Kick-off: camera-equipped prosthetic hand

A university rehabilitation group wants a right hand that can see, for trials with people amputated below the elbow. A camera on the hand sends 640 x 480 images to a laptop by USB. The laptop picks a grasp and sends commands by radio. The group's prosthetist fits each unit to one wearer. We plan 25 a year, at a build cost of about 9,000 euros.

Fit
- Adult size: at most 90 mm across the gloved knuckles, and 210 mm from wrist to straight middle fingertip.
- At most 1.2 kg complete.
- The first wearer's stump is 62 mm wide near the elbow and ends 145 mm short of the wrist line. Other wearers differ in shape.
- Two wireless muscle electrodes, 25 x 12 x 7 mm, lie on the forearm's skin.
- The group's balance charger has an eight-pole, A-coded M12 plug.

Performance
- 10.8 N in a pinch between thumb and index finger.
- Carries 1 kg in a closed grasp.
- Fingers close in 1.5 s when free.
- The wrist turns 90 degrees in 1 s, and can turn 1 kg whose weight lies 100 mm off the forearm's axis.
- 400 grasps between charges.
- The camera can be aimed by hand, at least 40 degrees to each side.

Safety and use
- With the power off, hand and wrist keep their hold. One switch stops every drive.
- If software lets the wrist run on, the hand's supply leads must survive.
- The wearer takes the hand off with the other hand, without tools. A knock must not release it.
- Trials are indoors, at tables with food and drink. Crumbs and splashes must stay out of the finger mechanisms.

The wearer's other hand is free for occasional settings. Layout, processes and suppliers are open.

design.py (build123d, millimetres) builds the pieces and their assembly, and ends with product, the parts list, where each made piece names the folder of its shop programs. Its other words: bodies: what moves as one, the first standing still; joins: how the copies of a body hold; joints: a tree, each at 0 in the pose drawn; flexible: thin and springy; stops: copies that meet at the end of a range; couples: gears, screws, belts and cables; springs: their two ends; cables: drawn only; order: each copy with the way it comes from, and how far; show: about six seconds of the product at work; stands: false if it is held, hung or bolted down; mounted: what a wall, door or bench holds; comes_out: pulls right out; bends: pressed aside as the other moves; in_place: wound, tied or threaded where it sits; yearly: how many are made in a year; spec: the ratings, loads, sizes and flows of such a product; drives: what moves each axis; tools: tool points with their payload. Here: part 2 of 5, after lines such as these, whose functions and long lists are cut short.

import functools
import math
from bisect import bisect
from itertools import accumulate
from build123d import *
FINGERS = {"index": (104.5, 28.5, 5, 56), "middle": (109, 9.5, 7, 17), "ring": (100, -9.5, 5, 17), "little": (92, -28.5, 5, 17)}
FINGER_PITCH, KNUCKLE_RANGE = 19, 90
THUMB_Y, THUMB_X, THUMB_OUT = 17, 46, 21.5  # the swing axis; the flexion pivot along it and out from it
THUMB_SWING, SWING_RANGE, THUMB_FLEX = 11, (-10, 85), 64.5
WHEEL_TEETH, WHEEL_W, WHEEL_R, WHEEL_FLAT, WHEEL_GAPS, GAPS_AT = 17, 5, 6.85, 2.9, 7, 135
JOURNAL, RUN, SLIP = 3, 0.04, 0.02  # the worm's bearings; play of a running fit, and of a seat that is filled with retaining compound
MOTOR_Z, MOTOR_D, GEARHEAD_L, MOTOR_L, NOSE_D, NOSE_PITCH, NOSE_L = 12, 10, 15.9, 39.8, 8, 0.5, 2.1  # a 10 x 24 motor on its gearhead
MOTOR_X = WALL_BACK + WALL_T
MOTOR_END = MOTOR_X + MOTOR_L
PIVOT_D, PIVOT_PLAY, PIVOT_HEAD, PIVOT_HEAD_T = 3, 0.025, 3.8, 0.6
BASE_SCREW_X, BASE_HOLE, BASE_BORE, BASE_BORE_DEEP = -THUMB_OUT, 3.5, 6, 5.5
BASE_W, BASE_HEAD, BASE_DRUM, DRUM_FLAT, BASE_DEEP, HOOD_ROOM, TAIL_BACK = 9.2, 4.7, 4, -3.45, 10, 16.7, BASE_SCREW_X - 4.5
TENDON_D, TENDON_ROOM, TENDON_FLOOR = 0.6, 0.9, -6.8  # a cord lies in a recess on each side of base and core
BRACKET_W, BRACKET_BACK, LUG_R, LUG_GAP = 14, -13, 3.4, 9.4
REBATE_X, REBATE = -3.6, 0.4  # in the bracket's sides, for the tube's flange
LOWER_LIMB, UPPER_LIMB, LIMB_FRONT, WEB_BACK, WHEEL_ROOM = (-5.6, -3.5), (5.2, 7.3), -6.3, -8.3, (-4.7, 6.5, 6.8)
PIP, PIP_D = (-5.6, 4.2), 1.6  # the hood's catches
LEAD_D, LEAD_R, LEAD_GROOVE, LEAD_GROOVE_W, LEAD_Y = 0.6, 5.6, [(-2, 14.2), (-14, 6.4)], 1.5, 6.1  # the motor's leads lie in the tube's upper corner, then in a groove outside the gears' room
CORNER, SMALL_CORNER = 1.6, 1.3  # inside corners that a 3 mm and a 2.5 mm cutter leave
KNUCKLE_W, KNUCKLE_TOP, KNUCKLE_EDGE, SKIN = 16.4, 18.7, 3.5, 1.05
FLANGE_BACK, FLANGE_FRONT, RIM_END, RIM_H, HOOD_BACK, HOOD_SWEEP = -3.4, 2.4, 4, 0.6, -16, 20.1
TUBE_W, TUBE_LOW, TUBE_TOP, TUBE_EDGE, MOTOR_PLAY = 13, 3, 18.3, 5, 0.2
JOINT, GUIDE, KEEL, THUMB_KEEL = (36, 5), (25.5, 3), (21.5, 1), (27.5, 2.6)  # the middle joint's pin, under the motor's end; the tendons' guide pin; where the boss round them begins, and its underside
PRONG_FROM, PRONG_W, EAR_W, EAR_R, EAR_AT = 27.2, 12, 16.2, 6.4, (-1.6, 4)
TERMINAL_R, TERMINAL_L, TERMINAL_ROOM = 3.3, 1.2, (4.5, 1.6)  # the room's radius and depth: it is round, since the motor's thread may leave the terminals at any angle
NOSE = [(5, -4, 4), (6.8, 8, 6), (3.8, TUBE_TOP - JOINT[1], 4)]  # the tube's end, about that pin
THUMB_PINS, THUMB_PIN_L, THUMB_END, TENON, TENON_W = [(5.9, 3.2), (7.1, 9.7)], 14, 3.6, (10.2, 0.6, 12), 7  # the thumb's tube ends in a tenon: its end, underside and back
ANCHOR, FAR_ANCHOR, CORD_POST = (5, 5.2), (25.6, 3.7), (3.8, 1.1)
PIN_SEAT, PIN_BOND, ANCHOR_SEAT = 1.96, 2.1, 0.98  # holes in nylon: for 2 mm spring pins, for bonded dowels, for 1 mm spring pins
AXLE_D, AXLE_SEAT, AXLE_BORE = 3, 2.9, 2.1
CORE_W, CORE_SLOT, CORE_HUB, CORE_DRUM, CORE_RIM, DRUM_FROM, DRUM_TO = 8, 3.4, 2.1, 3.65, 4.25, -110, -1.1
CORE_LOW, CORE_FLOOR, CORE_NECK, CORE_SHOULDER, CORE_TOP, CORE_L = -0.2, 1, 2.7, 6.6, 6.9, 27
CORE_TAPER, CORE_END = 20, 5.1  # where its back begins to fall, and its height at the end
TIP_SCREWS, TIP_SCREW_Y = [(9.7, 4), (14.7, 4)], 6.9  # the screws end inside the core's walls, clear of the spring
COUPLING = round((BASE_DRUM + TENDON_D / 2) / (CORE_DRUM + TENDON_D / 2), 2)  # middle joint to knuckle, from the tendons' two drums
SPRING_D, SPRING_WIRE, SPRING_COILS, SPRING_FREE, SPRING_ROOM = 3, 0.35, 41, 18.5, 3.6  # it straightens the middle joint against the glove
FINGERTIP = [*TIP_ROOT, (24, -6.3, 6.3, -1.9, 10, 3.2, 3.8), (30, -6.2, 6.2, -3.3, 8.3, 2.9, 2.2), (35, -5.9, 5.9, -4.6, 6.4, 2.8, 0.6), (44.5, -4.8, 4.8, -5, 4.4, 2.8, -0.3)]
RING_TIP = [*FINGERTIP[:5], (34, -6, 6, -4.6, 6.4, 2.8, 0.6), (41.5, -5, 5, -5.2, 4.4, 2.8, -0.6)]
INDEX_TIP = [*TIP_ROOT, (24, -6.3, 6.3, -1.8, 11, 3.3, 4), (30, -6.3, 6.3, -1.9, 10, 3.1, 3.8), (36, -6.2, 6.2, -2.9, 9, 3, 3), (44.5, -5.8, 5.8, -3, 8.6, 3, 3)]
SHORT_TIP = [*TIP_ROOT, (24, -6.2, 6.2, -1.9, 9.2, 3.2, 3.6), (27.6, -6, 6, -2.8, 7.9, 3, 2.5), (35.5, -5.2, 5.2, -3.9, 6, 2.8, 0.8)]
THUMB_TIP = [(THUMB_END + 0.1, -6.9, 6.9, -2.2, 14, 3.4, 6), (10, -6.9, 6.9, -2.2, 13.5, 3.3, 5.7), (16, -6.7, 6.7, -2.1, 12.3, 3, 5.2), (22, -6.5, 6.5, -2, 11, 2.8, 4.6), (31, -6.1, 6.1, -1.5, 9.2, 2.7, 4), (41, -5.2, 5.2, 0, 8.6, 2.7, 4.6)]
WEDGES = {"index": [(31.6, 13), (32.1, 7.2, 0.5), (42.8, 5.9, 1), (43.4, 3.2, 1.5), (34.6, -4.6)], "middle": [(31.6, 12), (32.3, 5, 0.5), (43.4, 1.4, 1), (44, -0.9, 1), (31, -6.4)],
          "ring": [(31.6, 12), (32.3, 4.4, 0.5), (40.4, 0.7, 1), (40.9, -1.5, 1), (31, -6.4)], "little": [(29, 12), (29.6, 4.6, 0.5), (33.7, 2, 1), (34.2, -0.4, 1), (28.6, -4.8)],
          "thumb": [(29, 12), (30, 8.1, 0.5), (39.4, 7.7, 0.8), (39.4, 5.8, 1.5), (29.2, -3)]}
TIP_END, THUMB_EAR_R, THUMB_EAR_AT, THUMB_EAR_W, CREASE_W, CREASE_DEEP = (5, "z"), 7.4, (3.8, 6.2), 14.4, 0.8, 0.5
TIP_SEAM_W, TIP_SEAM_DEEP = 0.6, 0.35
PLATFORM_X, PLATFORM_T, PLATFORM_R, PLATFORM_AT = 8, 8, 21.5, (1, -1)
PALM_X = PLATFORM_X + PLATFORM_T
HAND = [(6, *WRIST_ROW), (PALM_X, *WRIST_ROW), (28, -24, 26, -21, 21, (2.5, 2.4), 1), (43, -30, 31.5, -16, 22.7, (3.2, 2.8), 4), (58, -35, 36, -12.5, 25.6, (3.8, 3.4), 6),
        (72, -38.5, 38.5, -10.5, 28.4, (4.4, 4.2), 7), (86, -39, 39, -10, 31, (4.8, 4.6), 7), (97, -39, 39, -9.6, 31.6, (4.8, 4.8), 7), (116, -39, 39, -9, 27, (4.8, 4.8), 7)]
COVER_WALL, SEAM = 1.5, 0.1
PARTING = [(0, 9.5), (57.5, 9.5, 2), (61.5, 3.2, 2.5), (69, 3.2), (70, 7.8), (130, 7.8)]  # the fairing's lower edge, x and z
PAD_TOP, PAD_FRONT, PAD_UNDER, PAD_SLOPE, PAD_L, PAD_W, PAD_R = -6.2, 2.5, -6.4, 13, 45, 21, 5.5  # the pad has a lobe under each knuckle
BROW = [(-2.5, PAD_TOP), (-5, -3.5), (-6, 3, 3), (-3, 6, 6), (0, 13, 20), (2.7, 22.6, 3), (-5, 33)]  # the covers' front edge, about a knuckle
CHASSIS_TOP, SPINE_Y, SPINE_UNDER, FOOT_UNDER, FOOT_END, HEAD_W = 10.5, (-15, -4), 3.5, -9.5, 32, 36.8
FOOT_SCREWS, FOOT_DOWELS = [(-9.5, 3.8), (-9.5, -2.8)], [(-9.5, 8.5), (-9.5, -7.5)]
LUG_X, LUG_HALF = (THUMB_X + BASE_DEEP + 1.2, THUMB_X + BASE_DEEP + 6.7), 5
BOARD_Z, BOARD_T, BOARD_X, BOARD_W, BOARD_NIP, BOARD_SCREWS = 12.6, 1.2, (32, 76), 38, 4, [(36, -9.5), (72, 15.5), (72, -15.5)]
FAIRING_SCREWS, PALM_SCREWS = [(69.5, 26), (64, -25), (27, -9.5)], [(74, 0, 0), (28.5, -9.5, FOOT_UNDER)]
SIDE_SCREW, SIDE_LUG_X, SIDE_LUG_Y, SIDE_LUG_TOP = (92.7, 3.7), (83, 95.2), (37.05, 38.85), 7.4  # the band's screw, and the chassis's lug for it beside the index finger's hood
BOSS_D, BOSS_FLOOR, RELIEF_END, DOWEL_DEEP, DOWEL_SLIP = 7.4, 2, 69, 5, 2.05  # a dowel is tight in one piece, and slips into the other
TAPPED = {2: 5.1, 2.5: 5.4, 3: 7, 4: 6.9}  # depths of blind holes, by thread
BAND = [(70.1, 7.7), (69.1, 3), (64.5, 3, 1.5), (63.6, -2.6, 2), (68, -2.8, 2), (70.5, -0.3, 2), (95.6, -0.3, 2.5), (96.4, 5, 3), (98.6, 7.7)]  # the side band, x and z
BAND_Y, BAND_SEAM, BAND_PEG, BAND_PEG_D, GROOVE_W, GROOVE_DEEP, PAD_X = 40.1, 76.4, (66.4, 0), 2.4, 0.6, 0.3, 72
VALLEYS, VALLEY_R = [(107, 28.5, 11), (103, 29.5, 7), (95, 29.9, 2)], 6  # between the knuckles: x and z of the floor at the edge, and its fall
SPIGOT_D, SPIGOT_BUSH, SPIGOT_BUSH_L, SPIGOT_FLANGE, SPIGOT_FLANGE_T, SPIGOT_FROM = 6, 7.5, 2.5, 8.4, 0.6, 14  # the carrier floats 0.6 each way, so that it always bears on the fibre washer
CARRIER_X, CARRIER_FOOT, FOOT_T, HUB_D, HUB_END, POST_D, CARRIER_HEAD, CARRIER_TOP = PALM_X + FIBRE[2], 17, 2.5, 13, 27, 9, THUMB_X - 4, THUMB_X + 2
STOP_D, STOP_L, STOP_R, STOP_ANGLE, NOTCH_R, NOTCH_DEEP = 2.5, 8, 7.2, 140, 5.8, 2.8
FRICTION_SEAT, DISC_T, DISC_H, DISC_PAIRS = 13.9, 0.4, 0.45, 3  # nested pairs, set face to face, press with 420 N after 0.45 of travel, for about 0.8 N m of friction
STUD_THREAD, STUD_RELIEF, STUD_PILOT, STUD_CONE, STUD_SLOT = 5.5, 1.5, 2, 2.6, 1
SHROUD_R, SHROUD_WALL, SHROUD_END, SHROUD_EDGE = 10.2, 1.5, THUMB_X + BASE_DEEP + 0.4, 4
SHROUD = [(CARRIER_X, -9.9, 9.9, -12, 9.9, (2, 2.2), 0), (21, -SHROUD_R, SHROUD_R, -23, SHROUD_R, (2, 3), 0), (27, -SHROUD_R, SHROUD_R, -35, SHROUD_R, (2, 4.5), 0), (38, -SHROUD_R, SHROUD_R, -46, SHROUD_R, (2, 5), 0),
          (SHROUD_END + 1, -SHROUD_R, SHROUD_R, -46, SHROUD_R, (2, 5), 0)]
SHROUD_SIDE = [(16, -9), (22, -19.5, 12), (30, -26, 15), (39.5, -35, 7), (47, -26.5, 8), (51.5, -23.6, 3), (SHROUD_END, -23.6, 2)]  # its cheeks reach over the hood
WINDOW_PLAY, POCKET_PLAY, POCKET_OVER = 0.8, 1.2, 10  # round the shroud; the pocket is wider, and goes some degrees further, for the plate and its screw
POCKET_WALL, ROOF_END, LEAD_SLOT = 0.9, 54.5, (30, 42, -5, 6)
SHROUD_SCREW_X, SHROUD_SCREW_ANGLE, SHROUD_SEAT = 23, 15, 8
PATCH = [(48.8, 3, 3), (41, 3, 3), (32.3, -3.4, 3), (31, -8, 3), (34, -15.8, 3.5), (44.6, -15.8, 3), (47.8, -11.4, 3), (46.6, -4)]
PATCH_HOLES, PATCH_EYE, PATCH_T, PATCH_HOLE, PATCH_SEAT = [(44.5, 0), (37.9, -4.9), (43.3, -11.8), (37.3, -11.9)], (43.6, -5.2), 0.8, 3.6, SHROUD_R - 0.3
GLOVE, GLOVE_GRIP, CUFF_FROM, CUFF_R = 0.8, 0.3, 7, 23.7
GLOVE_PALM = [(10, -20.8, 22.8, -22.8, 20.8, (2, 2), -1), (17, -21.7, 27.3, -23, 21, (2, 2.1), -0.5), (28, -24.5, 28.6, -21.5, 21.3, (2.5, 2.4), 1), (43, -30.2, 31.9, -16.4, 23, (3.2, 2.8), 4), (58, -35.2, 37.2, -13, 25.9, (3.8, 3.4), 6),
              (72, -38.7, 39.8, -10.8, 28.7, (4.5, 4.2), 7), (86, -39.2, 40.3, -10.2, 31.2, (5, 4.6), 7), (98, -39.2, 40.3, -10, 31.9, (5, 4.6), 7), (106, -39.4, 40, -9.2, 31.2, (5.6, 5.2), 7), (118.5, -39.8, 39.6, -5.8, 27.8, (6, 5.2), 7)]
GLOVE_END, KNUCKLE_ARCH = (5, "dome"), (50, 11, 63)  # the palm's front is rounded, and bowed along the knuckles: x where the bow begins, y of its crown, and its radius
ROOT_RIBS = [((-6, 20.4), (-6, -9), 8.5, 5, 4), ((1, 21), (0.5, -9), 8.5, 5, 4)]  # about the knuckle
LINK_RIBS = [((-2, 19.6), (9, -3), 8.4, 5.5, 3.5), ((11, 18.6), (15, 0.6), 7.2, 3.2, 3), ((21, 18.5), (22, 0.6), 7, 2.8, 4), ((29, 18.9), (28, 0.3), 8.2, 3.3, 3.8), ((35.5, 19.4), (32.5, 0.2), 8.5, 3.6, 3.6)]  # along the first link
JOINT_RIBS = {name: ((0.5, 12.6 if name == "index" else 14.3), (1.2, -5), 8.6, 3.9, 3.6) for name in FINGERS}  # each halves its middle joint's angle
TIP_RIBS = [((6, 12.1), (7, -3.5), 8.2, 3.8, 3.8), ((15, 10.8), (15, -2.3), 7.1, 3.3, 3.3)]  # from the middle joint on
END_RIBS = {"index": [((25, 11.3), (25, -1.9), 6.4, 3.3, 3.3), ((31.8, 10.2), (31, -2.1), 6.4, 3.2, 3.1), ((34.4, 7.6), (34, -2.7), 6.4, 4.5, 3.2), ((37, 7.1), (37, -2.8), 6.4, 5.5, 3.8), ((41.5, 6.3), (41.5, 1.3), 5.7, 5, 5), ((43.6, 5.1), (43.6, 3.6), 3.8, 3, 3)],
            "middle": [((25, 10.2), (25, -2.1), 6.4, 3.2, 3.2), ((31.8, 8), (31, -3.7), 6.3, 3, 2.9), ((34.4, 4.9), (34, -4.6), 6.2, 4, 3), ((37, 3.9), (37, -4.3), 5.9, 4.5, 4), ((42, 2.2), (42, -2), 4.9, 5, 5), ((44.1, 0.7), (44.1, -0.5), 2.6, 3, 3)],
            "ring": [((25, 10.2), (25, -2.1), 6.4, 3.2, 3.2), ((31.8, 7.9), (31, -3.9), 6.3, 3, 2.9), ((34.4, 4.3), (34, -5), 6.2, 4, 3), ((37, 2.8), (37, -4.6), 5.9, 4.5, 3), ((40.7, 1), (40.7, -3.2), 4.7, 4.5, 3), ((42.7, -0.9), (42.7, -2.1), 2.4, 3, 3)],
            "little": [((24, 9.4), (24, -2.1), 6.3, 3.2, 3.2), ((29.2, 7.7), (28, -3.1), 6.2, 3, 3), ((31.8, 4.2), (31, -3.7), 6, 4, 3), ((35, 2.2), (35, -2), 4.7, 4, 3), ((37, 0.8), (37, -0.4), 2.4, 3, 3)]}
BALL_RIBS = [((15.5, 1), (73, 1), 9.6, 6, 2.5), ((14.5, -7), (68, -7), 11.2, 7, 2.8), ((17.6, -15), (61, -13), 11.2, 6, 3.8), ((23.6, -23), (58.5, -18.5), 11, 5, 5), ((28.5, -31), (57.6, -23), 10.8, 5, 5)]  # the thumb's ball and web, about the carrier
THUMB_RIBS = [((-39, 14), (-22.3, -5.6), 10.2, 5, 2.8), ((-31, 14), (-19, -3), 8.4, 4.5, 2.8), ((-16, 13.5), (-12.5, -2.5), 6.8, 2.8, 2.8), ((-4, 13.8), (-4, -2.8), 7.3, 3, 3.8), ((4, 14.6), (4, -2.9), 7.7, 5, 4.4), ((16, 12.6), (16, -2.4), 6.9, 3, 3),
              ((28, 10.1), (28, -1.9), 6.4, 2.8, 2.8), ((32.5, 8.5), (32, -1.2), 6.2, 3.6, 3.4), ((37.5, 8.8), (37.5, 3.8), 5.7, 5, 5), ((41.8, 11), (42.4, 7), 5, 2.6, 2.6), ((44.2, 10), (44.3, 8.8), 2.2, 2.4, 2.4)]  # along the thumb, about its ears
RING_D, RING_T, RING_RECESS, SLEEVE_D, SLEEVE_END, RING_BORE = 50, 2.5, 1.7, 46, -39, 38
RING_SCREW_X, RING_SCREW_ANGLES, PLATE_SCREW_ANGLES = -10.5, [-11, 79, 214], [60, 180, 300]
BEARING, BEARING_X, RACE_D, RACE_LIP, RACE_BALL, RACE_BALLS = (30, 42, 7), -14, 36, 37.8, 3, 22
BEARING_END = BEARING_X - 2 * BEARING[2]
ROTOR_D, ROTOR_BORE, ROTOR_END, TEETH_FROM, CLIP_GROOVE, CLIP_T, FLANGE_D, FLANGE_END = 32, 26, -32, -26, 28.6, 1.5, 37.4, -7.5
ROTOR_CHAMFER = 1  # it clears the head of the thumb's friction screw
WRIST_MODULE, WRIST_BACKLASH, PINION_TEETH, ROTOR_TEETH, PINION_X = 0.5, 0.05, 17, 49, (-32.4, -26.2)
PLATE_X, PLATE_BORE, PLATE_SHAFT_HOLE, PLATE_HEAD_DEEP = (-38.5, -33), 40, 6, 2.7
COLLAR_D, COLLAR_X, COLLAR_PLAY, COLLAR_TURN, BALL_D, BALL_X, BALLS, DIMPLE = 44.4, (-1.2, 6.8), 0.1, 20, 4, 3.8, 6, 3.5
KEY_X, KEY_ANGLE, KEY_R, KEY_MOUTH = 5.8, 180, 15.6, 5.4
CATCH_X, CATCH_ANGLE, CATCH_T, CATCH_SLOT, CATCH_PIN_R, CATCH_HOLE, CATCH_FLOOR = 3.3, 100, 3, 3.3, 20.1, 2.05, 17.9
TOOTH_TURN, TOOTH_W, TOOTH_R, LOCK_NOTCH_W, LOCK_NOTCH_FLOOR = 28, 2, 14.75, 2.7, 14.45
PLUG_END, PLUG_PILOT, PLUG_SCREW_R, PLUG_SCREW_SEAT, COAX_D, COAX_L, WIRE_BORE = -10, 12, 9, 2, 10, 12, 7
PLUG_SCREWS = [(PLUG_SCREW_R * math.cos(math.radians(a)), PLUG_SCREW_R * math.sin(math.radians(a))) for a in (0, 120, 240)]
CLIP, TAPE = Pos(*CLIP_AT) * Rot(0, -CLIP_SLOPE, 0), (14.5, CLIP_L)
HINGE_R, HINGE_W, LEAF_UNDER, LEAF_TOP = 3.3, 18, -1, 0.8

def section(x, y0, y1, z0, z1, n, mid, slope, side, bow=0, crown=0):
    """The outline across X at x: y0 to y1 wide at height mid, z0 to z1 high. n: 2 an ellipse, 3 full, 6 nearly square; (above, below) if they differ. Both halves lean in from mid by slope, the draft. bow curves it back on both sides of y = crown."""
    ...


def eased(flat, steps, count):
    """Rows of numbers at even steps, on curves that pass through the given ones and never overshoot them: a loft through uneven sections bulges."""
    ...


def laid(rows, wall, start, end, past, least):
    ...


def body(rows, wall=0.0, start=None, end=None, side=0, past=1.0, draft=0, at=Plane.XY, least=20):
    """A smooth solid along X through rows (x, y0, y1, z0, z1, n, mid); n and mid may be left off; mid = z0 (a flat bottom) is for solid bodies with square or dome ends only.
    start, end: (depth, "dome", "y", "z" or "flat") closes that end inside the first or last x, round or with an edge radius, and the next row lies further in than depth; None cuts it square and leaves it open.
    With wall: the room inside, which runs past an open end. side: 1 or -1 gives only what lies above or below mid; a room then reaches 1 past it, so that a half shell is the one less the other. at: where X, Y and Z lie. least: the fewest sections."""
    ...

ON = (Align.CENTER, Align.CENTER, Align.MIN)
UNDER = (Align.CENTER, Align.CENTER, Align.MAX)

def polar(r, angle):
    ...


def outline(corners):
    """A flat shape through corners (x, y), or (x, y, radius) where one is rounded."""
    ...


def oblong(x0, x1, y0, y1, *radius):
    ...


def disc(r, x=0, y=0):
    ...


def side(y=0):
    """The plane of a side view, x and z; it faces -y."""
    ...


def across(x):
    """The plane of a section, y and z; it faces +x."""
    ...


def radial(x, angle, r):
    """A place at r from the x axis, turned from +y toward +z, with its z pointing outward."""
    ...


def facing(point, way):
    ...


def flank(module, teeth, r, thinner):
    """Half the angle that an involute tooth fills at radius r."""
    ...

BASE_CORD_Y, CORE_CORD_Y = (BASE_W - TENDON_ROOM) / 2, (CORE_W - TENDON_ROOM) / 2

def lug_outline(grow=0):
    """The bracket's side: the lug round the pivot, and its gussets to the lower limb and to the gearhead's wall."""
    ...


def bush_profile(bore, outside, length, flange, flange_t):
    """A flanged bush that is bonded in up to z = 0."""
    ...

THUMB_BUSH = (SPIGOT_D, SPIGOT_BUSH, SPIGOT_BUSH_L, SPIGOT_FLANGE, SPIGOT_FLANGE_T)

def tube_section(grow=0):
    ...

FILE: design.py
def knuckle_section(inset, low, narrower=0):
    half, top, r = KNUCKLE_W / 2 - inset - narrower, KNUCKLE_TOP - inset, KNUCKLE_EDGE - inset
    return outline([(-half, low), (half, low), (half, top, r), (-half, top, r)])


def tube_blank(keel, nose):
    """The digit's bone: it seats on the bracket's wall, is pinned and bonded to the bracket, and stands clear of the motor."""
    (start, low), gap, bore = keel, LUG_GAP / 2 + 0.1, MOTOR_D / 2 + MOTOR_PLAY
    with BuildPart() as tube:
        extrude(across(FLANGE_FRONT) * tube_section(), 42)
        with BuildPart():  # the boss round the pins
            extrude(across(start) * oblong(-PRONG_W / 2, PRONG_W / 2, low, MOTOR_Z, TUBE_LOW / 2 + (low - 1) / 3), 25)
            extrude(side() * outline([(start, 5.5), (start + 2.5, low, 2.5), (50, low), (50, MOTOR_Z), (start, MOTOR_Z)]), TUBE_W, both=True, mode=Mode.INTERSECT)
        extrude(side() * Pos(*JOINT) * outline([(-40, nose[0][1]), *nose, (-40, nose[-1][1])]), TUBE_W, both=True, mode=Mode.INTERSECT)
        for way in (1, -1):
            extrude(oblong(PRONG_FROM, 50, way * PRONG_W / 2, way * 10), 20, mode=Mode.SUBTRACT)  # room for the tip's ears
        extrude(across(FLANGE_BACK) * knuckle_section(0, 0), FLANGE_FRONT - FLANGE_BACK)
        extrude(across(FLANGE_FRONT) * oblong(-TUBE_W / 2 - RIM_H, TUBE_W / 2 + RIM_H, TUBE_LOW + RIM_H, TUBE_TOP + RIM_H / 2, TUBE_EDGE), RIM_END - FLANGE_FRONT)  # a rim before the flange
        extrude(side() * disc(LUG_R), KNUCKLE_W / 2, both=True)
        extrude(across(MOTOR_X) * knuckle_section(SKIN, -5, REBATE), -5, mode=Mode.SUBTRACT)  # the flange slips over the bracket
        extrude(side() * lug_outline(0.15), KNUCKLE_W / 2 - SKIN - REBATE, both=True, mode=Mode.SUBTRACT)
        extrude(side() * disc(BASE_HEAD + 0.25), gap, both=True, mode=Mode.SUBTRACT)
        extrude(side() * oblong(0, 6, -5, TUBE_LOW), gap, both=True, mode=Mode.SUBTRACT)
        extrude(side() * oblong(-4, 4.4, 0, MOTOR_Z), WHEEL_W / 2 + 0.3, both=True, mode=Mode.SUBTRACT)
        with BuildSketch(across(FLANGE_BACK)):  # the motor's bore, with the leads' way
            with Locations((0, MOTOR_Z)):
                Circle(bore)
            with Locations(Pos(0, MOTOR_Z) * Rot(0, 0, 45)):
                RectangleRounded(2 * LEAD_R + 0.9, 1.7, 0.4)
            add(oblong(-9, 0, 0, MOTOR_Z), mode=Mode.SUBTRACT)
            with Locations((0, MOTOR_Z)):
                Circle(bore)
        extrude(amount=MOTOR_END + 0.35 - FLANGE_BACK, mode=Mode.SUBTRACT)
        with BuildSketch(across(MOTOR_END)):  # room for the terminals, open to the leads' way
            add(disc(TERMINAL_ROOM[0], 0, MOTOR_Z))
            add(Pos(0, MOTOR_Z) * Rot(0, 0, 45) * oblong(2.6, LEAD_R + 0.45, -1.4, 1.4, 0.6))
        extrude(amount=TERMINAL_ROOM[1], mode=Mode.SUBTRACT)
        extrude(across(FLANGE_BACK) * outline([(3, 13), (LEAD_Y + 0.6, 12.4), (LEAD_Y + 0.6, 15), (4.4, 17), (3, 16)]), FLANGE_FRONT - 0.9 - FLANGE_BACK, mode=Mode.SUBTRACT)  # the leads cross to the bracket's groove
        extrude(side() * disc(PIVOT_D / 2 + 0.05), KNUCKLE_W, both=True, mode=Mode.SUBTRACT)
        extrude(side(KNUCKLE_W / 2) * disc(PIVOT_HEAD / 2 + 0.15), PIVOT_HEAD_T, mode=Mode.SUBTRACT)
    return tube.part


def make_motor_tube():
    joint = side() * Pos(*JOINT)
    with BuildPart() as tube:
        add(tube_blank(KEEL, NOSE))
        for way in (1, -1):  # the tendons' grooves
            extrude(across(0) * oblong(way * (CORE_CORD_Y - 0.5), way * (BASE_CORD_Y + 0.5), 0, BASE_DRUM + 0.95), JOINT[0] - 3.5, mode=Mode.SUBTRACT)
        extrude(side() * oblong(0, BASE_HEAD, 0, BASE_DRUM + 0.95), CORE_CORD_Y, both=True, mode=Mode.SUBTRACT)  # they join the sector's room
        extrude(joint * oblong(-CORE_RIM - 0.5, 9, -6, CORE_NECK + 0.3), CORE_W / 2 + 0.15, both=True, mode=Mode.SUBTRACT)  # the fork
        extrude(joint * oblong(ANCHOR[0] - 1.9, 9, 0, ANCHOR[1] + 1.9, 1), SPRING_ROOM / 2, both=True, mode=Mode.SUBTRACT)  # room for the spring
        for at, d in ((joint, AXLE_SEAT), (joint * Pos(*ANCHOR), ANCHOR_SEAT), (side() * Pos(*GUIDE), PIN_BOND)):
            extrude(at * disc(d / 2), TUBE_W, both=True, mode=Mode.SUBTRACT)
    return tube.part


def tenon(play=0):
    end, low, high = TENON
    return outline([(THUMB_END, low - play), (end + play, low - play, 2), (end + play, high + play, 2), (THUMB_END, high + play)])


def make_thumb_tube():
    with BuildPart() as tube:
        add(tube_blank(THUMB_KEEL, [(THUMB_END, -5), (THUMB_END, 15)]))
        extrude(side() * Pos(*JOINT) * tenon(), TENON_W / 2, both=True)
        for at in THUMB_PINS:
            extrude(side() * Pos(*JOINT) * disc(PIN_BOND / 2, *at), TUBE_W, both=True, mode=Mode.SUBTRACT)
    return tube.part


def axle_profile():
    r, half = (AXLE_D - RUN) / 2, PRONG_W / 2
    return [(AXLE_BORE / 2, -half), (r - 0.2, -half), (r, -half + 0.3), (r, half - 0.3), (r - 0.2, half), (AXLE_BORE / 2, half)]


def make_joint_bush():
    """It is tight in the tube's prongs. The core turns on it, and the fingertip's pin inside it."""
    with BuildPart() as bush:
        revolve(Plane.XZ * outline(axle_profile()), Axis.Z)
    return bush.part


def hood_body(inset):
    front, r = FLANGE_BACK - 0.2, FLANGE_BACK - 0.2 - HOOD_BACK
    with BuildPart() as hood:
        revolve(Plane.YZ.offset(front) * knuckle_section(inset, KNUCKLE_TOP - r), Axis((front, 0, KNUCKLE_TOP - r), (0, -1, 0)), 90)
        extrude(hood.faces().sort_by(Axis.Z)[0], KNUCKLE_TOP - r - LOWER_LIMB[1])
    return hood.part


def make_knuckle_hood():
    inner, r = KNUCKLE_W / 2 - SKIN, PIP_D / 2 - 0.1
    with BuildPart() as hood:
        add(hood_body(0))
        add(hood_body(SKIN), mode=Mode.SUBTRACT)
        extrude(across(HOOD_BACK - 1) * oblong(LEAD_Y - 0.7, LEAD_Y + 0.7, -6, LEAD_GROOVE[1][1] + 1.2, 0.6), 4, mode=Mode.SUBTRACT)  # the leads leave here
        for way in (1, -1):  # catches that snap into the bracket, ramp first
            with BuildPart():
                extrude(side(way * inner) * disc(r, *PIP), 0.7, both=True)
                extrude(outline([(PIP[0] - r, way * (inner + 0.3)), (PIP[0] + 1.6 * r, way * (inner + 0.3)), (PIP[0] - 0.4 * r, way * (inner - 0.65)), (PIP[0] - r, way * (inner - 0.65))]), 10, mode=Mode.INTERSECT)
    return hood.part


def core_sector(r, upto):
    """A part of a drum about the middle joint, from where the straight finger's tendons meet it, with the hub."""
    with BuildSketch() as sector:
        Circle(r)
        add(outline([(0, 0), polar(9, DRUM_FROM), (9, -9), (9, upto), (0, upto)] if upto > 0 else [(0, upto), polar(CORE_HUB / 2, DRUM_FROM), polar(9, DRUM_FROM), (9, -9), (9, upto)]), mode=Mode.INTERSECT)
        Circle(CORE_HUB)
    return sector.face()


def make_tip_core():
    half, slot = CORE_W / 2, CORE_SLOT / 2
    with BuildPart() as core:
        with BuildSketch(Plane.XZ) as profile:
            add(outline([(0, CORE_LOW), (CORE_L, CORE_LOW, 1), (CORE_L, CORE_END, 1), (CORE_TAPER, CORE_TOP), (8.3, CORE_TOP, 1), (CORE_SHOULDER, CORE_NECK, CORNER), (2.6, CORE_NECK, 1), (0.5, CORE_HUB - 0.06)]))
            add(core_sector(CORE_RIM, 0.1))
            for corner in ((CORE_RIM, CORE_LOW), polar(CORE_HUB, DRUM_FROM)):
                fillet(profile.vertices().sort_by_distance((*corner, 0))[0], 1.1)
        extrude(amount=half, both=True)
        with BuildSketch(mode=Mode.PRIVATE) as drum:  # the tendons wrap this, and their eyes lie on the ends of a dowel
            add(core_sector(CORE_DRUM, DRUM_TO))
            for corner in ((math.sqrt(CORE_HUB**2 - DRUM_TO**2), DRUM_TO), polar(CORE_HUB, DRUM_FROM)):
                fillet(drum.vertices().sort_by_distance((*corner, 0))[0], 1.1)
        for way in (1, -1):
            with BuildSketch(side(way * half)):
                add(oblong(-6, CORE_SHOULDER, -6, 6))
                add(drum.sketch, mode=Mode.SUBTRACT)
            extrude(amount=way * TENDON_ROOM, mode=Mode.SUBTRACT)
        extrude(Plane.XY.offset(CORE_FLOOR) * oblong(-5, CORE_L + 1, -slot, slot), 8, mode=Mode.SUBTRACT)  # the return spring lies here
        extrude(oblong(-8, CORE_HUB, -slot, slot, 1.3), 6, both=True, mode=Mode.SUBTRACT)  # clears the motor
        for at, d in (((0, 0), AXLE_D), (CORD_POST, 2), (FAR_ANCHOR, 1), *[(screw, 2) for screw in TIP_SCREWS]):
            extrude(side() * disc(d / 2, *at), CORE_W, both=True, mode=Mode.SUBTRACT)
    return core.part


TIP_ROWS = {"index": INDEX_TIP, "middle": FINGERTIP, "ring": RING_TIP, "little": SHORT_TIP, "thumb": THUMB_TIP}


def tip_body(name):
    wedge = WEDGES[name]
    with BuildPart() as tip:
        add(body(TIP_ROWS[name], end=TIP_END))
        extrude(side() * outline([*wedge, (50, wedge[-1][1]), (50, wedge[0][1])]), EAR_W, both=True, mode=Mode.SUBTRACT)
    return tip.part


def nose_room(back, play):
    """What a tip leaves free for the tube's nose, and below it as far as the line from back."""
    (x0, z0, _), (x1, z1, r1), (x2, z2, r2) = NOSE
    return outline([(-12, -7), back, (x0 - z0 * (x1 - x0) / (z1 - z0) + play, 0), (x1 + play, z1 + play / 3, r1), (x2 + play, z2 + play, r2), (-2, z2 + 3), (-12, z2 + 3)])


def crease(row):
    """A groove that marks the last joint."""
    x, y0, y1, z0, z1, n, mid = row
    with BuildPart() as ring:
        extrude(across(x) * disc(15), CREASE_W)
        extrude(Face(section(x, y0 + CREASE_DEEP, y1 - CREASE_DEEP, z0 + CREASE_DEEP, z1 - CREASE_DEEP, n, mid, 0, 0)), CREASE_W, dir=(1, 0, 0), mode=Mode.SUBTRACT)
    return ring.part


def ears(r, at, wide):
    with BuildPart() as boss:
        extrude(side() * disc(r, *at), wide / 2, both=True)
        fillet(boss.edges().filter_by(GeomType.CIRCLE), 0.6)
    return boss.part


def fingertip(name):
    low, top, end, (waist, first, last) = CORE_LOW - 0.1, CORE_TOP + 0.1, CORE_L + 0.2, TIP_ROWS[name][2:5]
    with BuildPart() as tip:
        add(tip_body(name))
        for row in (first, last):
            add(crease(row), mode=Mode.SUBTRACT)
        for way in (1, -1):  # a seam runs along each side, from the screws to the last joint
            floor = [(row[0] + CREASE_W / 2, way * (row[2] - TIP_SEAM_DEEP)) for row in (waist, first)]
            extrude(Plane.XY.offset(TIP_SCREWS[-1][1]) * outline([*floor, *((x, way * EAR_W) for x, _ in floor[::-1])]), TIP_SEAM_W / 2, both=True, mode=Mode.SUBTRACT)
        add(ears(EAR_R, EAR_AT, EAR_W))
        extrude(side() * nose_room((8.5, -7), 0.6), PRONG_W / 2 + 0.2, both=True, mode=Mode.SUBTRACT)
        extrude(side() * outline([(0, low), (end, low), (end, CORE_END + 0.1), (CORE_TAPER, top), (0, top)]), CORE_W / 2 + 0.1, both=True, mode=Mode.SUBTRACT)  # room for the core
        extrude(side() * outline([(0, 5), (CORE_TAPER, 5), (CORE_TAPER, top), (0, top + 2.2)]), SPRING_ROOM / 2, both=True, mode=Mode.SUBTRACT)  # and for the spring
        extrude(side() * disc(PIN_BOND / 2), EAR_W, both=True, mode=Mode.SUBTRACT)
        for x, z in TIP_SCREWS:
            for way in (1, -1):
                revolve(facing((x, way * TIP_SCREW_Y, z), (0, way, 0)) * countersink(2, 3), Axis((x, 0, z), (0, 1, 0)), mode=Mode.SUBTRACT)
    return tip.part


def countersink(d, deep):
    """Half the section of a clearance hole for a countersunk screw whose head's top lies at z = 0."""
    head, hole = 1.12 * d + 0.02, 0.55 * d
    return Plane.XZ * outline([(0, 3), (head, 3), (head, 0), (hole, hole - head), (hole, -deep), (0, -deep)])


def make_fingertip():
    return fingertip("middle")


def make_index_fingertip():
    return fingertip("index")


def make_ring_fingertip():
    return fingertip("ring")


def make_little_fingertip():
    return fingertip("little")


def make_thumb_tip():
    """Its ears lap the tube, and it is bonded and pinned to the tenon."""
    with BuildPart() as tip:
        add(tip_body("thumb"))
        add(crease(THUMB_TIP[2]), mode=Mode.SUBTRACT)
        add(ears(THUMB_EAR_R, THUMB_EAR_AT, THUMB_EAR_W))
        extrude(side() * oblong(-10, THUMB_TIP[0][0], -5, 20), PRONG_W / 2 + 0.1, both=True, mode=Mode.SUBTRACT)
        extrude(side() * tenon(0.15), TENON_W / 2 + 0.15, both=True, mode=Mode.SUBTRACT)
        for at in THUMB_PINS:
            extrude(side() * disc(PIN_BOND / 2, *at), EAR_W, both=True, mode=Mode.SUBTRACT)
    return tip.part


BEND = {name: COUPLING * finger[3] for name, finger in FINGERS.items()}


def spring_ends(bend):
    """The return spring's two pins, in the fingertip's frame."""
    r, angle = math.hypot(*ANCHOR), math.degrees(math.atan2(ANCHOR[1], ANCHOR[0]))
    (x0, z0), (x1, z1) = polar(r, angle + bend), FAR_ANCHOR
    way = Vector(x1 - x0, 0, z1 - z0).normalized()
    return Vector(x0, 0, z0) + way * 0.5, Vector(x1, 0, z1) - way * 0.5


def spring_length(finger):
    a, b = spring_ends(BEND[finger])
    return (b - a).length


def return_spring(finger):
    with BuildPart() as spring:
        Cylinder(SPRING_D / 2, spring_length(finger), align=ON)
        Hole(SPRING_D / 2 - SPRING_WIRE)
    return spring.part


def make_return_spring():
    return return_spring("middle")


def make_index_spring():
    return return_spring("index")


# Palm


def chassis_plan():
    """The chassis from above: a spine from the wrist, and a head that steps back behind each knuckle."""
    front = [(x - HOOD_ROOM, y) for x, y, *_ in FINGERS.values()]
    steps = []
    for (xa, ya), (xb, _) in zip(front, front[1:]):
        steps += [(xa, ya - FINGER_PITCH / 2, CORNER), (xb, ya - FINGER_PITCH / 2, CORNER)]
    lug, (root, end), (inner, outer) = THUMB_Y + LUG_HALF, SIDE_LUG_X, SIDE_LUG_Y
    return [(PALM_X, SPINE_Y[0]), (PALM_X, SPINE_Y[1]), (LUG_X[0], SPINE_Y[1], 4.5), (LUG_X[0], lug, 1), (65, lug, 3.2), (65, 31, 2), (76, HEAD_W, 3), (root - 2, HEAD_W, 3.2), (root, outer, 1),
            (end, outer, 0.5), (end, inner, 0.5), (front[0][0], inner, CORNER), *steps, (front[3][0], -35, 1), (67, -35, 3), (58, -28, 4), (52, SPINE_Y[0], 6)]


SIDE_SCREW_AT = facing((SIDE_SCREW[0], BAND_Y, SIDE_SCREW[1]), (0, 1, 0))


def make_chassis():
    with BuildPart() as chassis:
        extrude(Plane.XY.offset(FOOT_UNDER) * outline(chassis_plan()), CHASSIS_TOP - FOOT_UNDER)
        under = Plane.XY.offset(FOOT_UNDER)
        extrude(under * oblong(RELIEF_END, 100, -40, 40), -FOOT_UNDER, mode=Mode.SUBTRACT)
        extrude(under * oblong(FOOT_END, 100, 0, 40), -FOOT_UNDER - LUG_HALF, mode=Mode.SUBTRACT)
        with BuildSketch(under):
            add(oblong(FOOT_END, RELIEF_END, -40, 40))
            add(oblong(LUG_X[0] - 1, LUG_X[1], THUMB_Y - LUG_HALF, THUMB_Y + LUG_HALF + 0.5), mode=Mode.SUBTRACT)  # the flange of the thumb's upper pivot
        extrude(amount=SPINE_UNDER - FOOT_UNDER, mode=Mode.SUBTRACT)
        with Locations((FINGERS["middle"][0] + BASE_SCREW_X, FINGERS["middle"][1], CHASSIS_TOP)):
            Cylinder(3, BOARD_Z - CHASSIS_TOP, align=ON)  # the middle finger stands higher, and so does its thread
        for x, y, z, *_ in FINGERS.values():  # a slot for each digit's base
            extrude(oblong(x + TAIL_BACK - CORNER, 110, y - BASE_W / 2 - 0.025, y + BASE_W / 2 + 0.025, CORNER), z, mode=Mode.SUBTRACT)
            with Locations((x + BASE_SCREW_X, y, CHASSIS_TOP)):
                Hole(1.5)
        with Locations(*[(x, y, CHASSIS_TOP) for x, y in BOARD_SCREWS]):
            Cylinder(2.4, BOARD_Z - CHASSIS_TOP, align=ON)
        with Locations(*[(x, y, BOARD_Z) for x, y in BOARD_SCREWS]):
            Cylinder(1, TAPPED[2], align=UNDER, mode=Mode.SUBTRACT)
        with Locations(*[(x, y, CHASSIS_TOP) for x, y in FAIRING_SCREWS], *[facing(at, (0, 0, -1)) for at in PALM_SCREWS]):
            Cylinder(1.25, TAPPED[2.5], align=UNDER, mode=Mode.SUBTRACT)
        with Locations(*[facing((PALM_X, *at), (-1, 0, 0)) for at in FOOT_SCREWS]):
            Hole(1.5, TAPPED[3])
        with Locations(*[facing((PALM_X, *at), (-1, 0, 0)) for at in FOOT_DOWELS]):
            Hole(DOWEL_SLIP / 2, DOWEL_DEEP)
        with Locations(facing((LUG_X[0], THUMB_Y, 0), (-1, 0, 0))):
            Hole(SPIGOT_BUSH / 2, LUG_X[1] + 1 - LUG_X[0])
        extrude(Plane.XY.offset(SIDE_LUG_TOP) * oblong(RELIEF_END, 100, HEAD_W, 40), CHASSIS_TOP, mode=Mode.SUBTRACT)  # the fairing comes down over the side lug
        with Locations(SIDE_SCREW_AT * Pos(0, 0, SIDE_LUG_Y[1] - BAND_Y)):
            Hole(1, 2.5)
    return chassis.part


STOP_AT = (THUMB_Y + polar(STOP_R, STOP_ANGLE)[0], polar(STOP_R, STOP_ANGLE)[1])


def make_platform():
    back, front = (-1, 0, 0), (1, 0, 0)
    with BuildPart() as platform:
        extrude(across(PLATFORM_X) * disc(PLATFORM_R, *PLATFORM_AT), PLATFORM_T)
        with Locations(facing((PLATFORM_X, 0, 0), back)):
            CounterBoreHole(WIRE_BORE / 2, PLUG_PILOT / 2, 2)
        with Locations(*[facing((PLATFORM_X, *at), back) for at in FOOT_SCREWS]):
            CounterBoreHole(1.7, 3, 3.4)
        with Locations(*[facing((PLATFORM_X, *at), back) for at in PLUG_SCREWS]):
            Hole(1.25)
        with Locations(facing((PLATFORM_X, THUMB_Y, 0), back)):
            CounterBoreHole(SPIGOT_BUSH / 2, SPIGOT_FLANGE / 2 + 0.1, FRICTION_SEAT - PLATFORM_X)
        for at, d in (*[(at, 2) for at in FOOT_DOWELS], (STOP_AT, STOP_D)):
            with Locations(facing((PALM_X, *at), front)):
                Hole(d / 2)
    return platform.part

@functools.cache
def hand_body(inset=0):
    return body(HAND, inset, past=0.5 if inset > 0 else -0.5)


def thumb_fan(half, over):
    """All that the shroud passes through as the thumb swings, about the swing axis."""
    at = lambda swing, out, aside: tuple(Vector(aside, -out).rotate(Axis.Z, swing))[:2]
    first, last = SWING_RANGE[0], SWING_RANGE[1] + over
    return outline([at(first, 0, -half), at(first, 45, -half), at((first + last) / 2, 70, 0), at(last, 45, half), at(last, 0, half)])


@functools.cache
def thumb_window(wall=0, play=POCKET_PLAY, over=POCKET_OVER):
    room, axis = SHROUD_R + play + wall, Pos(THUMB_Y, 0)
    with BuildPart() as window:
        with BuildSketch(across(PALM_X)):
            add(axis * thumb_fan(room, over))
            add(axis * disc(room - 0.05))
        extrude(amount=LUG_X[0] + wall - PALM_X)
    return window.part


@functools.cache
def beyond_knuckles(back=0):
    """What lies in front of the covers' edge, which steps from finger to finger."""
    with BuildPart() as front:
        for x, y, z, *_ in FINGERS.values():
            outer = 8 * (abs(y) > FINGER_PITCH)
            extrude(side(y + math.copysign(outer / 2, y)) * Pos(x - back, z) * outline([*BROW, (40, BROW[-1][1]), (40, BROW[0][1])]), (FINGER_PITCH + outer) / 2 + back, both=True)
    return front.part


def knuckle_rooms():
    """The sweep of each hood, and the base under it."""
    with BuildPart() as rooms:
        for x, y, z, *_ in FINGERS.values():
            with BuildPart() as drum:
                extrude(side(y) * disc(HOOD_SWEEP, x, z), KNUCKLE_W / 2 + 0.4, both=True)
                fillet(drum.edges().filter_by(GeomType.CIRCLE), KNUCKLE_EDGE)
                extrude(side(y) * oblong(x - 30, x + 30, z - 30, z + PAD_TOP), FINGER_PITCH, both=True, mode=Mode.SUBTRACT)
            extrude(Plane.XY.offset(z) * oblong(x + TAIL_BACK - 0.3, x + 10, y - BASE_W / 2 - 0.3, y + BASE_W / 2 + 0.3), -BASE_DEEP - 0.3)
    return rooms.part


def below_parting(lift):
    return side() * Pos(0, lift) * outline([*PARTING, (PARTING[-1][0], -40), (0, -40)])


def valleys(wall=0):
    """The hollows that run out between the knuckles."""
    with BuildPart() as hollows:
        for (_, y, *_), (x, z, fall) in zip(FINGERS.values(), VALLEYS):
            with Locations(Pos(x, y - FINGER_PITCH / 2, z) * Rot(0, fall, 0) * Pos(0, 0, VALLEY_R)):
                Cylinder(VALLEY_R + wall, 50, rotation=(0, -90, 0))
    return hollows.part


def make_fairing():
    with BuildPart() as room:
        add(hand_body(COVER_WALL))
        for cut in (beyond_knuckles(COVER_WALL), valleys(COVER_WALL)):
            add(cut, mode=Mode.SUBTRACT)
        with Locations(*[(x, y, CHASSIS_TOP) for x, y in FAIRING_SCREWS]):
            Cylinder(BOSS_D / 2, 30, align=ON, mode=Mode.SUBTRACT)
    with BuildPart() as fairing:
        add(hand_body())
        extrude(below_parting(SEAM), 50, both=True, mode=Mode.SUBTRACT)
        extrude(across(0) * oblong(-50, 50, -50, 50), PALM_X + SEAM, mode=Mode.SUBTRACT)
        for cut in (beyond_knuckles(), valleys(), room.part, thumb_window(0, WINDOW_PLAY, 0), knuckle_rooms()):
            add(cut, mode=Mode.SUBTRACT)
        with BuildSketch():
            add(outline(chassis_plan()))
            add(oblong(RELIEF_END, 100, HEAD_W, 40), mode=Mode.SUBTRACT)  # the side lug ends below the fairing
        extrude(amount=CHASSIS_TOP, mode=Mode.SUBTRACT)
        with Locations(*[(x, y, 40) for x, y in FAIRING_SCREWS]):
            CounterBoreHole(1.45, 2.5, 40 - CHASSIS_TOP - BOSS_FLOOR, 40 - CHASSIS_TOP)
    return fairing.part


def palm_pad():
    """All that lies behind the pad's four rounded lobes, whose folds run out toward the wrist."""
    with BuildPart() as pad:
        extrude(across(0) * oblong(-50, 50, -50, 50), PAD_X)
        for x, y, *_ in FINGERS.values():
            front, back = x + PAD_FRONT, x + PAD_FRONT - PAD_L
            with BuildPart() as lobe:
                extrude(side(y) * outline([(back, PAD_UNDER - polar(PAD_L, PAD_SLOPE)[1]), (front, PAD_UNDER), (front, CHASSIS_TOP), (back, CHASSIS_TOP)]), PAD_W / 2, both=True)
                fillet([edge for edge in lobe.edges() if edge.center().X > back + 1 and edge.center().Z < CHASSIS_TOP - 1], PAD_R)
    return pad.part


def make_palm_cover():
    with BuildPart() as room:
        add(hand_body(COVER_WALL))
        add(thumb_window(POCKET_WALL), mode=Mode.SUBTRACT)  # the thumb swings in a closed pocket
        with Locations(*PALM_SCREWS):
            Cylinder(BOSS_D / 2, 30, align=UNDER, mode=Mode.SUBTRACT)
        extrude(oblong(PAD_X, 120, -50, 50), -20, mode=Mode.SUBTRACT)  # the pad under the knuckles is solid, and lies on the chassis
    with BuildPart() as roof:  # the pocket's roof lies inside the fairing, under the board
        add(thumb_window(POCKET_WALL))
        add(hand_body(COVER_WALL + 3 * SEAM), mode=Mode.INTERSECT)
        extrude(oblong(PALM_X + SEAM, ROOF_END, 0, 50), 20, mode=Mode.INTERSECT)
    with BuildPart() as cover:
        add(hand_body())
        add(palm_pad(), mode=Mode.INTERSECT)
        extrude(below_parting(-SEAM), 50, both=True, mode=Mode.INTERSECT)
        extrude(across(0) * oblong(-50, 50, -50, 50), PALM_X + SEAM, mode=Mode.SUBTRACT)
        for cut in (beyond_knuckles(), room.part, knuckle_rooms()):
            add(cut, mode=Mode.SUBTRACT)
        extrude(across(PALM_X) * oblong(THUMB_Y, 50, 3, 12), LUG_X[0] - PALM_X, mode=Mode.SUBTRACT)  # above the thumb, the window reaches the fairing
        add(roof.part)
        add(thumb_window(), mode=Mode.SUBTRACT)
        extrude(outline(chassis_plan()), CHASSIS_TOP, mode=Mode.SUBTRACT)
        extrude(oblong(SIDE_LUG_X[0] - 2, SIDE_LUG_X[1] + 0.2, HEAD_W, BAND_Y), CHASSIS_TOP, mode=Mode.SUBTRACT)  # for the side lug
        extrude(across(LUG_X[0]) * Pos(THUMB_Y, 0) * oblong(-LUG_HALF - 0.3, LUG_HALF + 0.3, -LUG_HALF - 0.3, CHASSIS_TOP), 2, mode=Mode.SUBTRACT)  # for the upper pivot's flange
        extrude(side() * oblong(*LEAD_SLOT, 2), -THUMB_Y, mode=Mode.SUBTRACT)  # for the thumb's leads
        with Locations(*[facing((x, y, z - 20), (0, 0, -1)) for x, y, z in PALM_SCREWS]):
            CounterBoreHole(1.45, 2.5, 20 - BOSS_FLOOR, 20)
        extrude(side(BAND_Y) * disc(BAND_PEG_D / 2 + 0.15, *BAND_PEG), 8, mode=Mode.SUBTRACT)
    return cover.part


def make_side_band():
    """It holds the cover's edge to the chassis, by a screw at the front and a peg at the back."""
    proud = BAND_Y - HAND[-1][2]
    with BuildPart() as seam:
        extrude(across(BAND_SEAM) * oblong(30, 45, -5, 10), GROOVE_W / 2, both=True)
        add(hand_body(GROOVE_DEEP - proud), mode=Mode.SUBTRACT)
    with BuildPart() as band:
        extrude(side(30) * outline(BAND), -15)
        add(hand_body(-0.03), mode=Mode.SUBTRACT)
        extrude(side(BAND_Y) * disc(BAND_PEG_D / 2, *BAND_PEG), 4.5)
        extrude(side(SIDE_LUG_Y[1]) * oblong(SIDE_LUG_X[0], SIDE_LUG_X[1], 1, SIDE_LUG_TOP, 1), -1)  # its seat on the lug
        add(hand_body(-proud), mode=Mode.INTERSECT)
        add(seam.part, mode=Mode.SUBTRACT)
        revolve(SIDE_SCREW_AT * countersink(2, 2.5), Axis(SIDE_SCREW_AT.position, (0, 1, 0)), mode=Mode.SUBTRACT)
    return band.part


def hand_board_outline():
    (x0, x1), half = BOARD_X, BOARD_W / 2
    return [(x0, BOARD_NIP - half), (x0 + 2 * BOARD_NIP, -half), (x1, -half), (x1, half), (x0 + 2 * BOARD_NIP, half), (x0, half - BOARD_NIP)]


def bare_board(corners, thickness, holes, hole):
    with BuildPart() as board:
        extrude(outline(corners), thickness)
        with Locations(*holes):
            Hole(hole / 2)
    return board.part


def make_hand_board():
    return bare_board(hand_board_outline(), BOARD_T, BOARD_SCREWS, 2.2)


# Thumb swing


def carrier_profile():
    """Along the swing axis: x and radius."""
    spigot, foot, hub, post = (SPIGOT_D - RUN) / 2, CARRIER_FOOT / 2, HUB_D / 2, POST_D / 2
    return [(SPIGOT_FROM, spigot - 0.3), (SPIGOT_FROM + 0.3, spigot), (CARRIER_X, spigot), (CARRIER_X, foot), (CARRIER_X + FOOT_T, foot), (CARRIER_X + FOOT_T, hub), (HUB_END, hub),
            (HUB_END + 4, post), (CARRIER_HEAD - 4, post), (CARRIER_HEAD, hub), (CARRIER_TOP, hub)]


def make_thumb_carrier():
    profile, first, last = carrier_profile(), STOP_ANGLE - SWING_RANGE[1], STOP_ANGLE - SWING_RANGE[0]
    at = lambda angle, out, aside: tuple(Vector(out, aside).rotate(Axis.Z, angle))[:2]
    with BuildPart() as carrier:
        revolve(outline([(SPIGOT_FROM, 0), *profile, (CARRIER_TOP, 0)]), Axis.X)
        with BuildSketch(across(CARRIER_X)) as notch:  # its ends meet the stop pin
            add(outline([at(first, 3, -STOP_D / 2), at(first, 20, -STOP_D / 2), at(last, 20, STOP_D / 2), at(last, 3, STOP_D / 2)]))
            Circle(NOTCH_R, mode=Mode.SUBTRACT)
            fillet(notch.vertices().sort_by_distance((0, 0, 0))[:2], 1.1)
        extrude(amount=NOTCH_DEEP, mode=Mode.SUBTRACT)
        extrude(across(THUMB_X) * oblong(-BASE_W / 2 - 0.025, BASE_W / 2 + 0.025, -10, 10), 5, mode=Mode.SUBTRACT)  # the slot for the thumb's base
        extrude(across(CARRIER_HEAD - 4) * oblong(-10, 10, -10, -POST_D / 2), 15, mode=Mode.SUBTRACT)  # clears the hood
        with Locations(facing((THUMB_X, 0, 0), (1, 0, 0))):
            CounterBoreHole(1.5, BASE_HOLE / 2, STUD_PILOT, STUD_PILOT + TAPPED[3])
        with Locations(facing((SPIGOT_FROM, 0, 0), (-1, 0, 0))):
            Hole(2, TAPPED[4])
        with Locations(radial(SHROUD_SCREW_X, SHROUD_SCREW_ANGLE, HUB_D / 2)):
            Hole(1.5, TAPPED[3])
    return carrier.part


def make_thumb_bush():
    with BuildPart() as bush:
        revolve(Plane.XZ * outline(bush_profile(*THUMB_BUSH)), Axis.Z)
    return bush.part


STUD_X = (THUMB_X - STUD_PILOT - STUD_THREAD, THUMB_X - STUD_PILOT + 0.3, THUMB_X + BASE_DEEP - BASE_BORE_DEEP, LUG_X[1])  # tip, pilot, shoulder and end


def upper_pivot_profile():
    """x and radius: an M3 thread, a pilot that lines up base and carrier, and a head that is the journal, with a long cone to find its bush."""
    (tip, step, shoulder, end), pilot, r = STUD_X, (BASE_HOLE - SLIP) / 2, (SPIGOT_D - RUN) / 2
    return [(tip, 1.15), (tip + 0.35, 1.5), (step - STUD_RELIEF, 1.5), (step - STUD_RELIEF, 1.15), (step, 1.15), (step, pilot), (shoulder, pilot), (shoulder, r), (end - STUD_CONE, r), (end, r - 1)]


def make_upper_pivot():
    with BuildPart() as stud:
        revolve(outline([(STUD_X[0], 0), *upper_pivot_profile(), (STUD_X[-1], 0)]), Axis.X)
        extrude(across(STUD_X[-1]) * oblong(-4, 4, -STUD_SLOT / 2, STUD_SLOT / 2), -1.2, mode=Mode.SUBTRACT)  # for a screwdriver
    return stud.part


def make_thumb_shroud():
    inner, front = SHROUD_R - SHROUD_WALL, SHROUD_END - SHROUD_EDGE
    with BuildPart() as shroud:
        add(body(SHROUD))
        extrude(side() * outline([*SHROUD_SIDE, (SHROUD_END, 12), (SHROUD_SIDE[0][0], 12)]), 12, both=True, mode=Mode.INTERSECT)
        extrude(oblong(0, SHROUD_END, -SHROUD_R - 0.3, SHROUD_R + 0.3, SHROUD_EDGE + 1), 40, both=True, mode=Mode.INTERSECT)
        extrude(side(PATCH_SEAT) * outline(PATCH), 4)  # the perforated plate's seat
        extrude(side(PATCH_SEAT) * outline(PATCH), -2, mode=Mode.SUBTRACT)
        revolve(outline([(0, 0), (0, inner), (CARRIER_X + FOOT_T, inner), (CARRIER_X + FOOT_T, HUB_D / 2 + 0.1), (HUB_END + 0.5, HUB_D / 2 + 0.1), (HUB_END + 2, inner - 0.05), (front, inner - 0.05), (front, 0)]), Axis.X, mode=Mode.SUBTRACT)
        with BuildSketch(Plane.XZ):  # the hood's sweep, the base and the leads
            add(disc(HOOD_SWEEP, THUMB_X, -THUMB_OUT))
            add(oblong(HUB_END + 2, 60, -THUMB_OUT, 0))
            add(oblong(front, 70, -50, 10), mode=Mode.SUBTRACT)
        extrude(amount=inner, both=True, mode=Mode.SUBTRACT)
        extrude(side() * oblong(front, 70, -50, -TAIL_BACK - THUMB_OUT + 0.3), BASE_W / 2 + 0.3, both=True, mode=Mode.SUBTRACT)  # the cheeks close in on the base
        extrude(side(PATCH_SEAT) * disc(1.5, *PATCH_EYE), 2.4)  # a boss for the plate's screw
        extrude(side(PATCH_SEAT) * disc(0.65, *PATCH_EYE), 3, mode=Mode.SUBTRACT)
        with Locations(radial(SHROUD_SCREW_X, SHROUD_SCREW_ANGLE, SHROUD_R + 1)):
            CounterBoreHole(1.7, 3.6, SHROUD_R + 1 - SHROUD_SEAT, 6)
        extrude(radial(35, 165, 6) * oblong(-4, 4, -2, 2, 1.5), 6, mode=Mode.SUBTRACT)  # the motor's leads
    return shroud.part


def make_thumb_plate():
    with BuildPart() as plate:
        extrude(outline(PATCH), PATCH_T)
        with Locations(*PATCH_HOLES):
            Hole(PATCH_HOLE / 2)
        with Locations(PATCH_EYE):
            Hole(1)
    return plate.part


# Glove


def glove_ribs(digit):
    """A digit's ribs, in the frame of its base."""
    runs = [(CARRIER, BALL_RIBS), (KNEE[digit], THUMB_RIBS)] if digit == "thumb" else [(BASE[digit], ROOT_RIBS), (SEGMENT[digit], LINK_RIBS), (KNEE[digit] * Rot(0, BEND[digit] / 2, 0), [JOINT_RIBS[digit]]), (TIP[digit], TIP_RIBS + END_RIBS[digit])]
    seen = lambda frame, x, z: tuple((BASE[digit].inverse() * frame * Pos(x, 0, z)).position)[::2]
    return [(*seen(frame, *back), *seen(frame, *palm), *rest) for frame, ribs in runs for back, palm, *rest in ribs]


def stall(digit, wall):
    """A digit of the glove, filled: to its inside, or with the wall to its outside."""
    ribs = glove_ribs(digit)
    ribs = eased(ribs, [math.sqrt(math.dist(a[:4], b[:4])) for a, b in zip(ribs, ribs[1:])], 3 * len(ribs))
    sections = []
    for before, (*ends, half, above, below), after in zip([ribs[0], *ribs], ribs, [*ribs[1:], ribs[-1]]):
        ways = [Vector(after[k] - before[k], 0, after[k + 1] - before[k + 1]) for k in (0, 2)]
        back, palm = (Vector(ends[k], 0, ends[k + 1]) + way.normalized().cross(Vector(0, out * wall, 0)) for k, way, out in zip((0, 2), ways, (1, -1)))
        half, high = half + wall * min(math.hypot(1, 2 * (after[4] - before[4]) / (ways[0] + ways[1]).length), 1.2), (back - palm).length / 2
        sections.append(Plane((back + palm) / 2, x_dir=Vector(0, 1, 0).cross(back - palm), z_dir=back - palm) * section(0, -half, half, -high, high, (above, below), 0, 0, 0))
    return ARM.inverse() * BASE[digit] * Solid.make_loft(sections)


@functools.cache
def glove_palm(wall):
    (start, crown, radius), (*rows, last) = KNUCKLE_ARCH, laid(GLOVE_PALM, -wall, None, GLOVE_END, 0, 40)
    bow = lambda x: math.sin(math.pi / 2 * max(x - start, 0) / (last[0] - start)) ** 2 / radius
    end = Pos(last[0] - crown**2 / (2 * radius), 0) * Rot(0, 0, -math.degrees(crown / radius))
    return Solid.make_loft([*(section(*row, 0, 0, bow(row[0]), crown) for row in rows), end * section(0, *last[1:], 0, 0)])


@functools.cache
def glove_blank():
    with BuildPart() as blank:
        extrude(across(CUFF_FROM) * disc(CUFF_R, *PLATFORM_AT), PALM_X - SEAM - CUFF_FROM)  # the cuff is turned back on itself
        fillet(blank.edges().filter_by(GeomType.CIRCLE), 0.5)
        add(glove_palm(GLOVE))
        for digit in DIGITS:
            add(stall(digit, GLOVE))
        extrude(CLIP * Pos(0, 0, LEAF_UNDER) * clip_plan(*TAPE), -8, mode=Mode.SUBTRACT)  # the camera's tape fills a window, since it doesn't stick to silicone
    return blank.part


@functools.cache
def glove_core():
    with BuildPart() as core:
        extrude(across(0) * disc(PLATFORM_R - GLOVE_GRIP, *PLATFORM_AT), PALM_X - 4)  # the cuff grips the platform
        add(glove_palm(0))
        for digit in DIGITS:
            add(stall(digit, 0))
    return core.part


def make_glove():
    """One skin of 20 Shore A from the cuff to the five tips, which keeps dirt and water out of the joints; it stretches and folds as they move."""
    with BuildPart() as glove:
        add(glove_blank())
        add(glove_core(), mode=Mode.SUBTRACT)
    return glove.part


# Wrist rotator and quick-release coupling


def ring_profile():
    """x and radius, round the wrist ring's section."""
    out, sleeve, seat, bore = RING_D / 2, SLEEVE_D / 2 - 0.025, (BEARING[1] - 0.01) / 2, RING_BORE / 2
    return [(0, out - 0.6), (-0.6, out), (0.4 - RING_T, out), (-RING_T, out - 0.4), (-RING_T, sleeve), (SLEEVE_END + 0.6, sleeve), (SLEEVE_END, sleeve - 0.6), (SLEEVE_END, seat + 0.5), (SLEEVE_END + 0.5, seat),
            (BEARING_X, seat), (BEARING_X, bore), (-RING_RECESS, bore), (-RING_RECESS, COLLAR_D / 2 + 0.3), (0, COLLAR_D / 2 + 0.3)]


PLATE_SCREW_X, PLATE_SCREW_R = sum(PLATE_X) / 2, SLEEVE_D / 2 - 0.1


def make_wrist_ring():
    with BuildPart() as ring:
        revolve(outline(ring_profile()), Axis.X)
        with Locations(*[radial(RING_SCREW_X, a, SLEEVE_D / 2) for a in RING_SCREW_ANGLES]):
            Hole(1.5, 5)
        for a in PLATE_SCREW_ANGLES:
            revolve(radial(PLATE_SCREW_X, a, PLATE_SCREW_R) * countersink(2, 3), Axis((PLATE_SCREW_X, 0, 0), (0, *polar(1, a))), mode=Mode.SUBTRACT)
    return ring.part


def rotor_teeth():
    """The hole that the broach leaves: a gap on +y."""
    radii = [WRIST_MODULE * (ROTOR_TEETH / 2 + k) for k in (-0.7, 0, 1.2)]
    halves = [flank(WRIST_MODULE, ROTOR_TEETH, r, -WRIST_BACKLASH) for r in radii]
    gap = [*zip(radii, [-h for h in halves]), *zip(radii[::-1], halves[::-1])]
    return [polar(r, 360 * k / ROTOR_TEETH + a) for k in range(ROTOR_TEETH) for r, a in gap]


ROTOR_PILOT = WRIST_MODULE * (ROTOR_TEETH - 1.4) - 0.2
BALL_ANGLES = [30 + 360 * k / BALLS for k in range(BALLS)]
BALL_HOLES = [radial(BALL_X, a, ROTOR_D / 2) for a in BALL_ANGLES]


CATCH = Rot(CATCH_ANGLE - 90, 0, 0) * Location(across(CATCH_X))
TOOTH_ANGLE = CATCH_ANGLE - TOOTH_TURN
KEY = radial(KEY_X, KEY_ANGLE, KEY_R - STOP_L)


def rotor_profile():
    """x and radius, from the hand's end along the outside, and back through the bore. The collar stands against the flange."""
    head, seat, groove, bore, clip = (ROTOR_D - COLLAR_PLAY) / 2, (BEARING[0] + 0.01) / 2, CLIP_GROOVE / 2, ROTOR_BORE / 2, BEARING_END - CLIP_T - 0.1
    flange, shoulder = FLANGE_D / 2, COLLAR_X[0] - 0.05
    return [(PLATFORM_X, head - ROTOR_CHAMFER), (PLATFORM_X - ROTOR_CHAMFER, head), (shoulder, head), (shoulder, flange), (FLANGE_END, flange), (FLANGE_END, head), (BEARING_X, head), (BEARING_X, seat), (BEARING_END, seat), (BEARING_END, groove),
            (clip, groove), (clip, seat), (ROTOR_END + 0.5, seat), (ROTOR_END, seat - 0.5), (ROTOR_END, ROTOR_PILOT / 2), (TEETH_FROM, ROTOR_PILOT / 2), (TEETH_FROM, bore), (PLATFORM_X - 0.5, bore), (PLATFORM_X, bore + 0.5)]
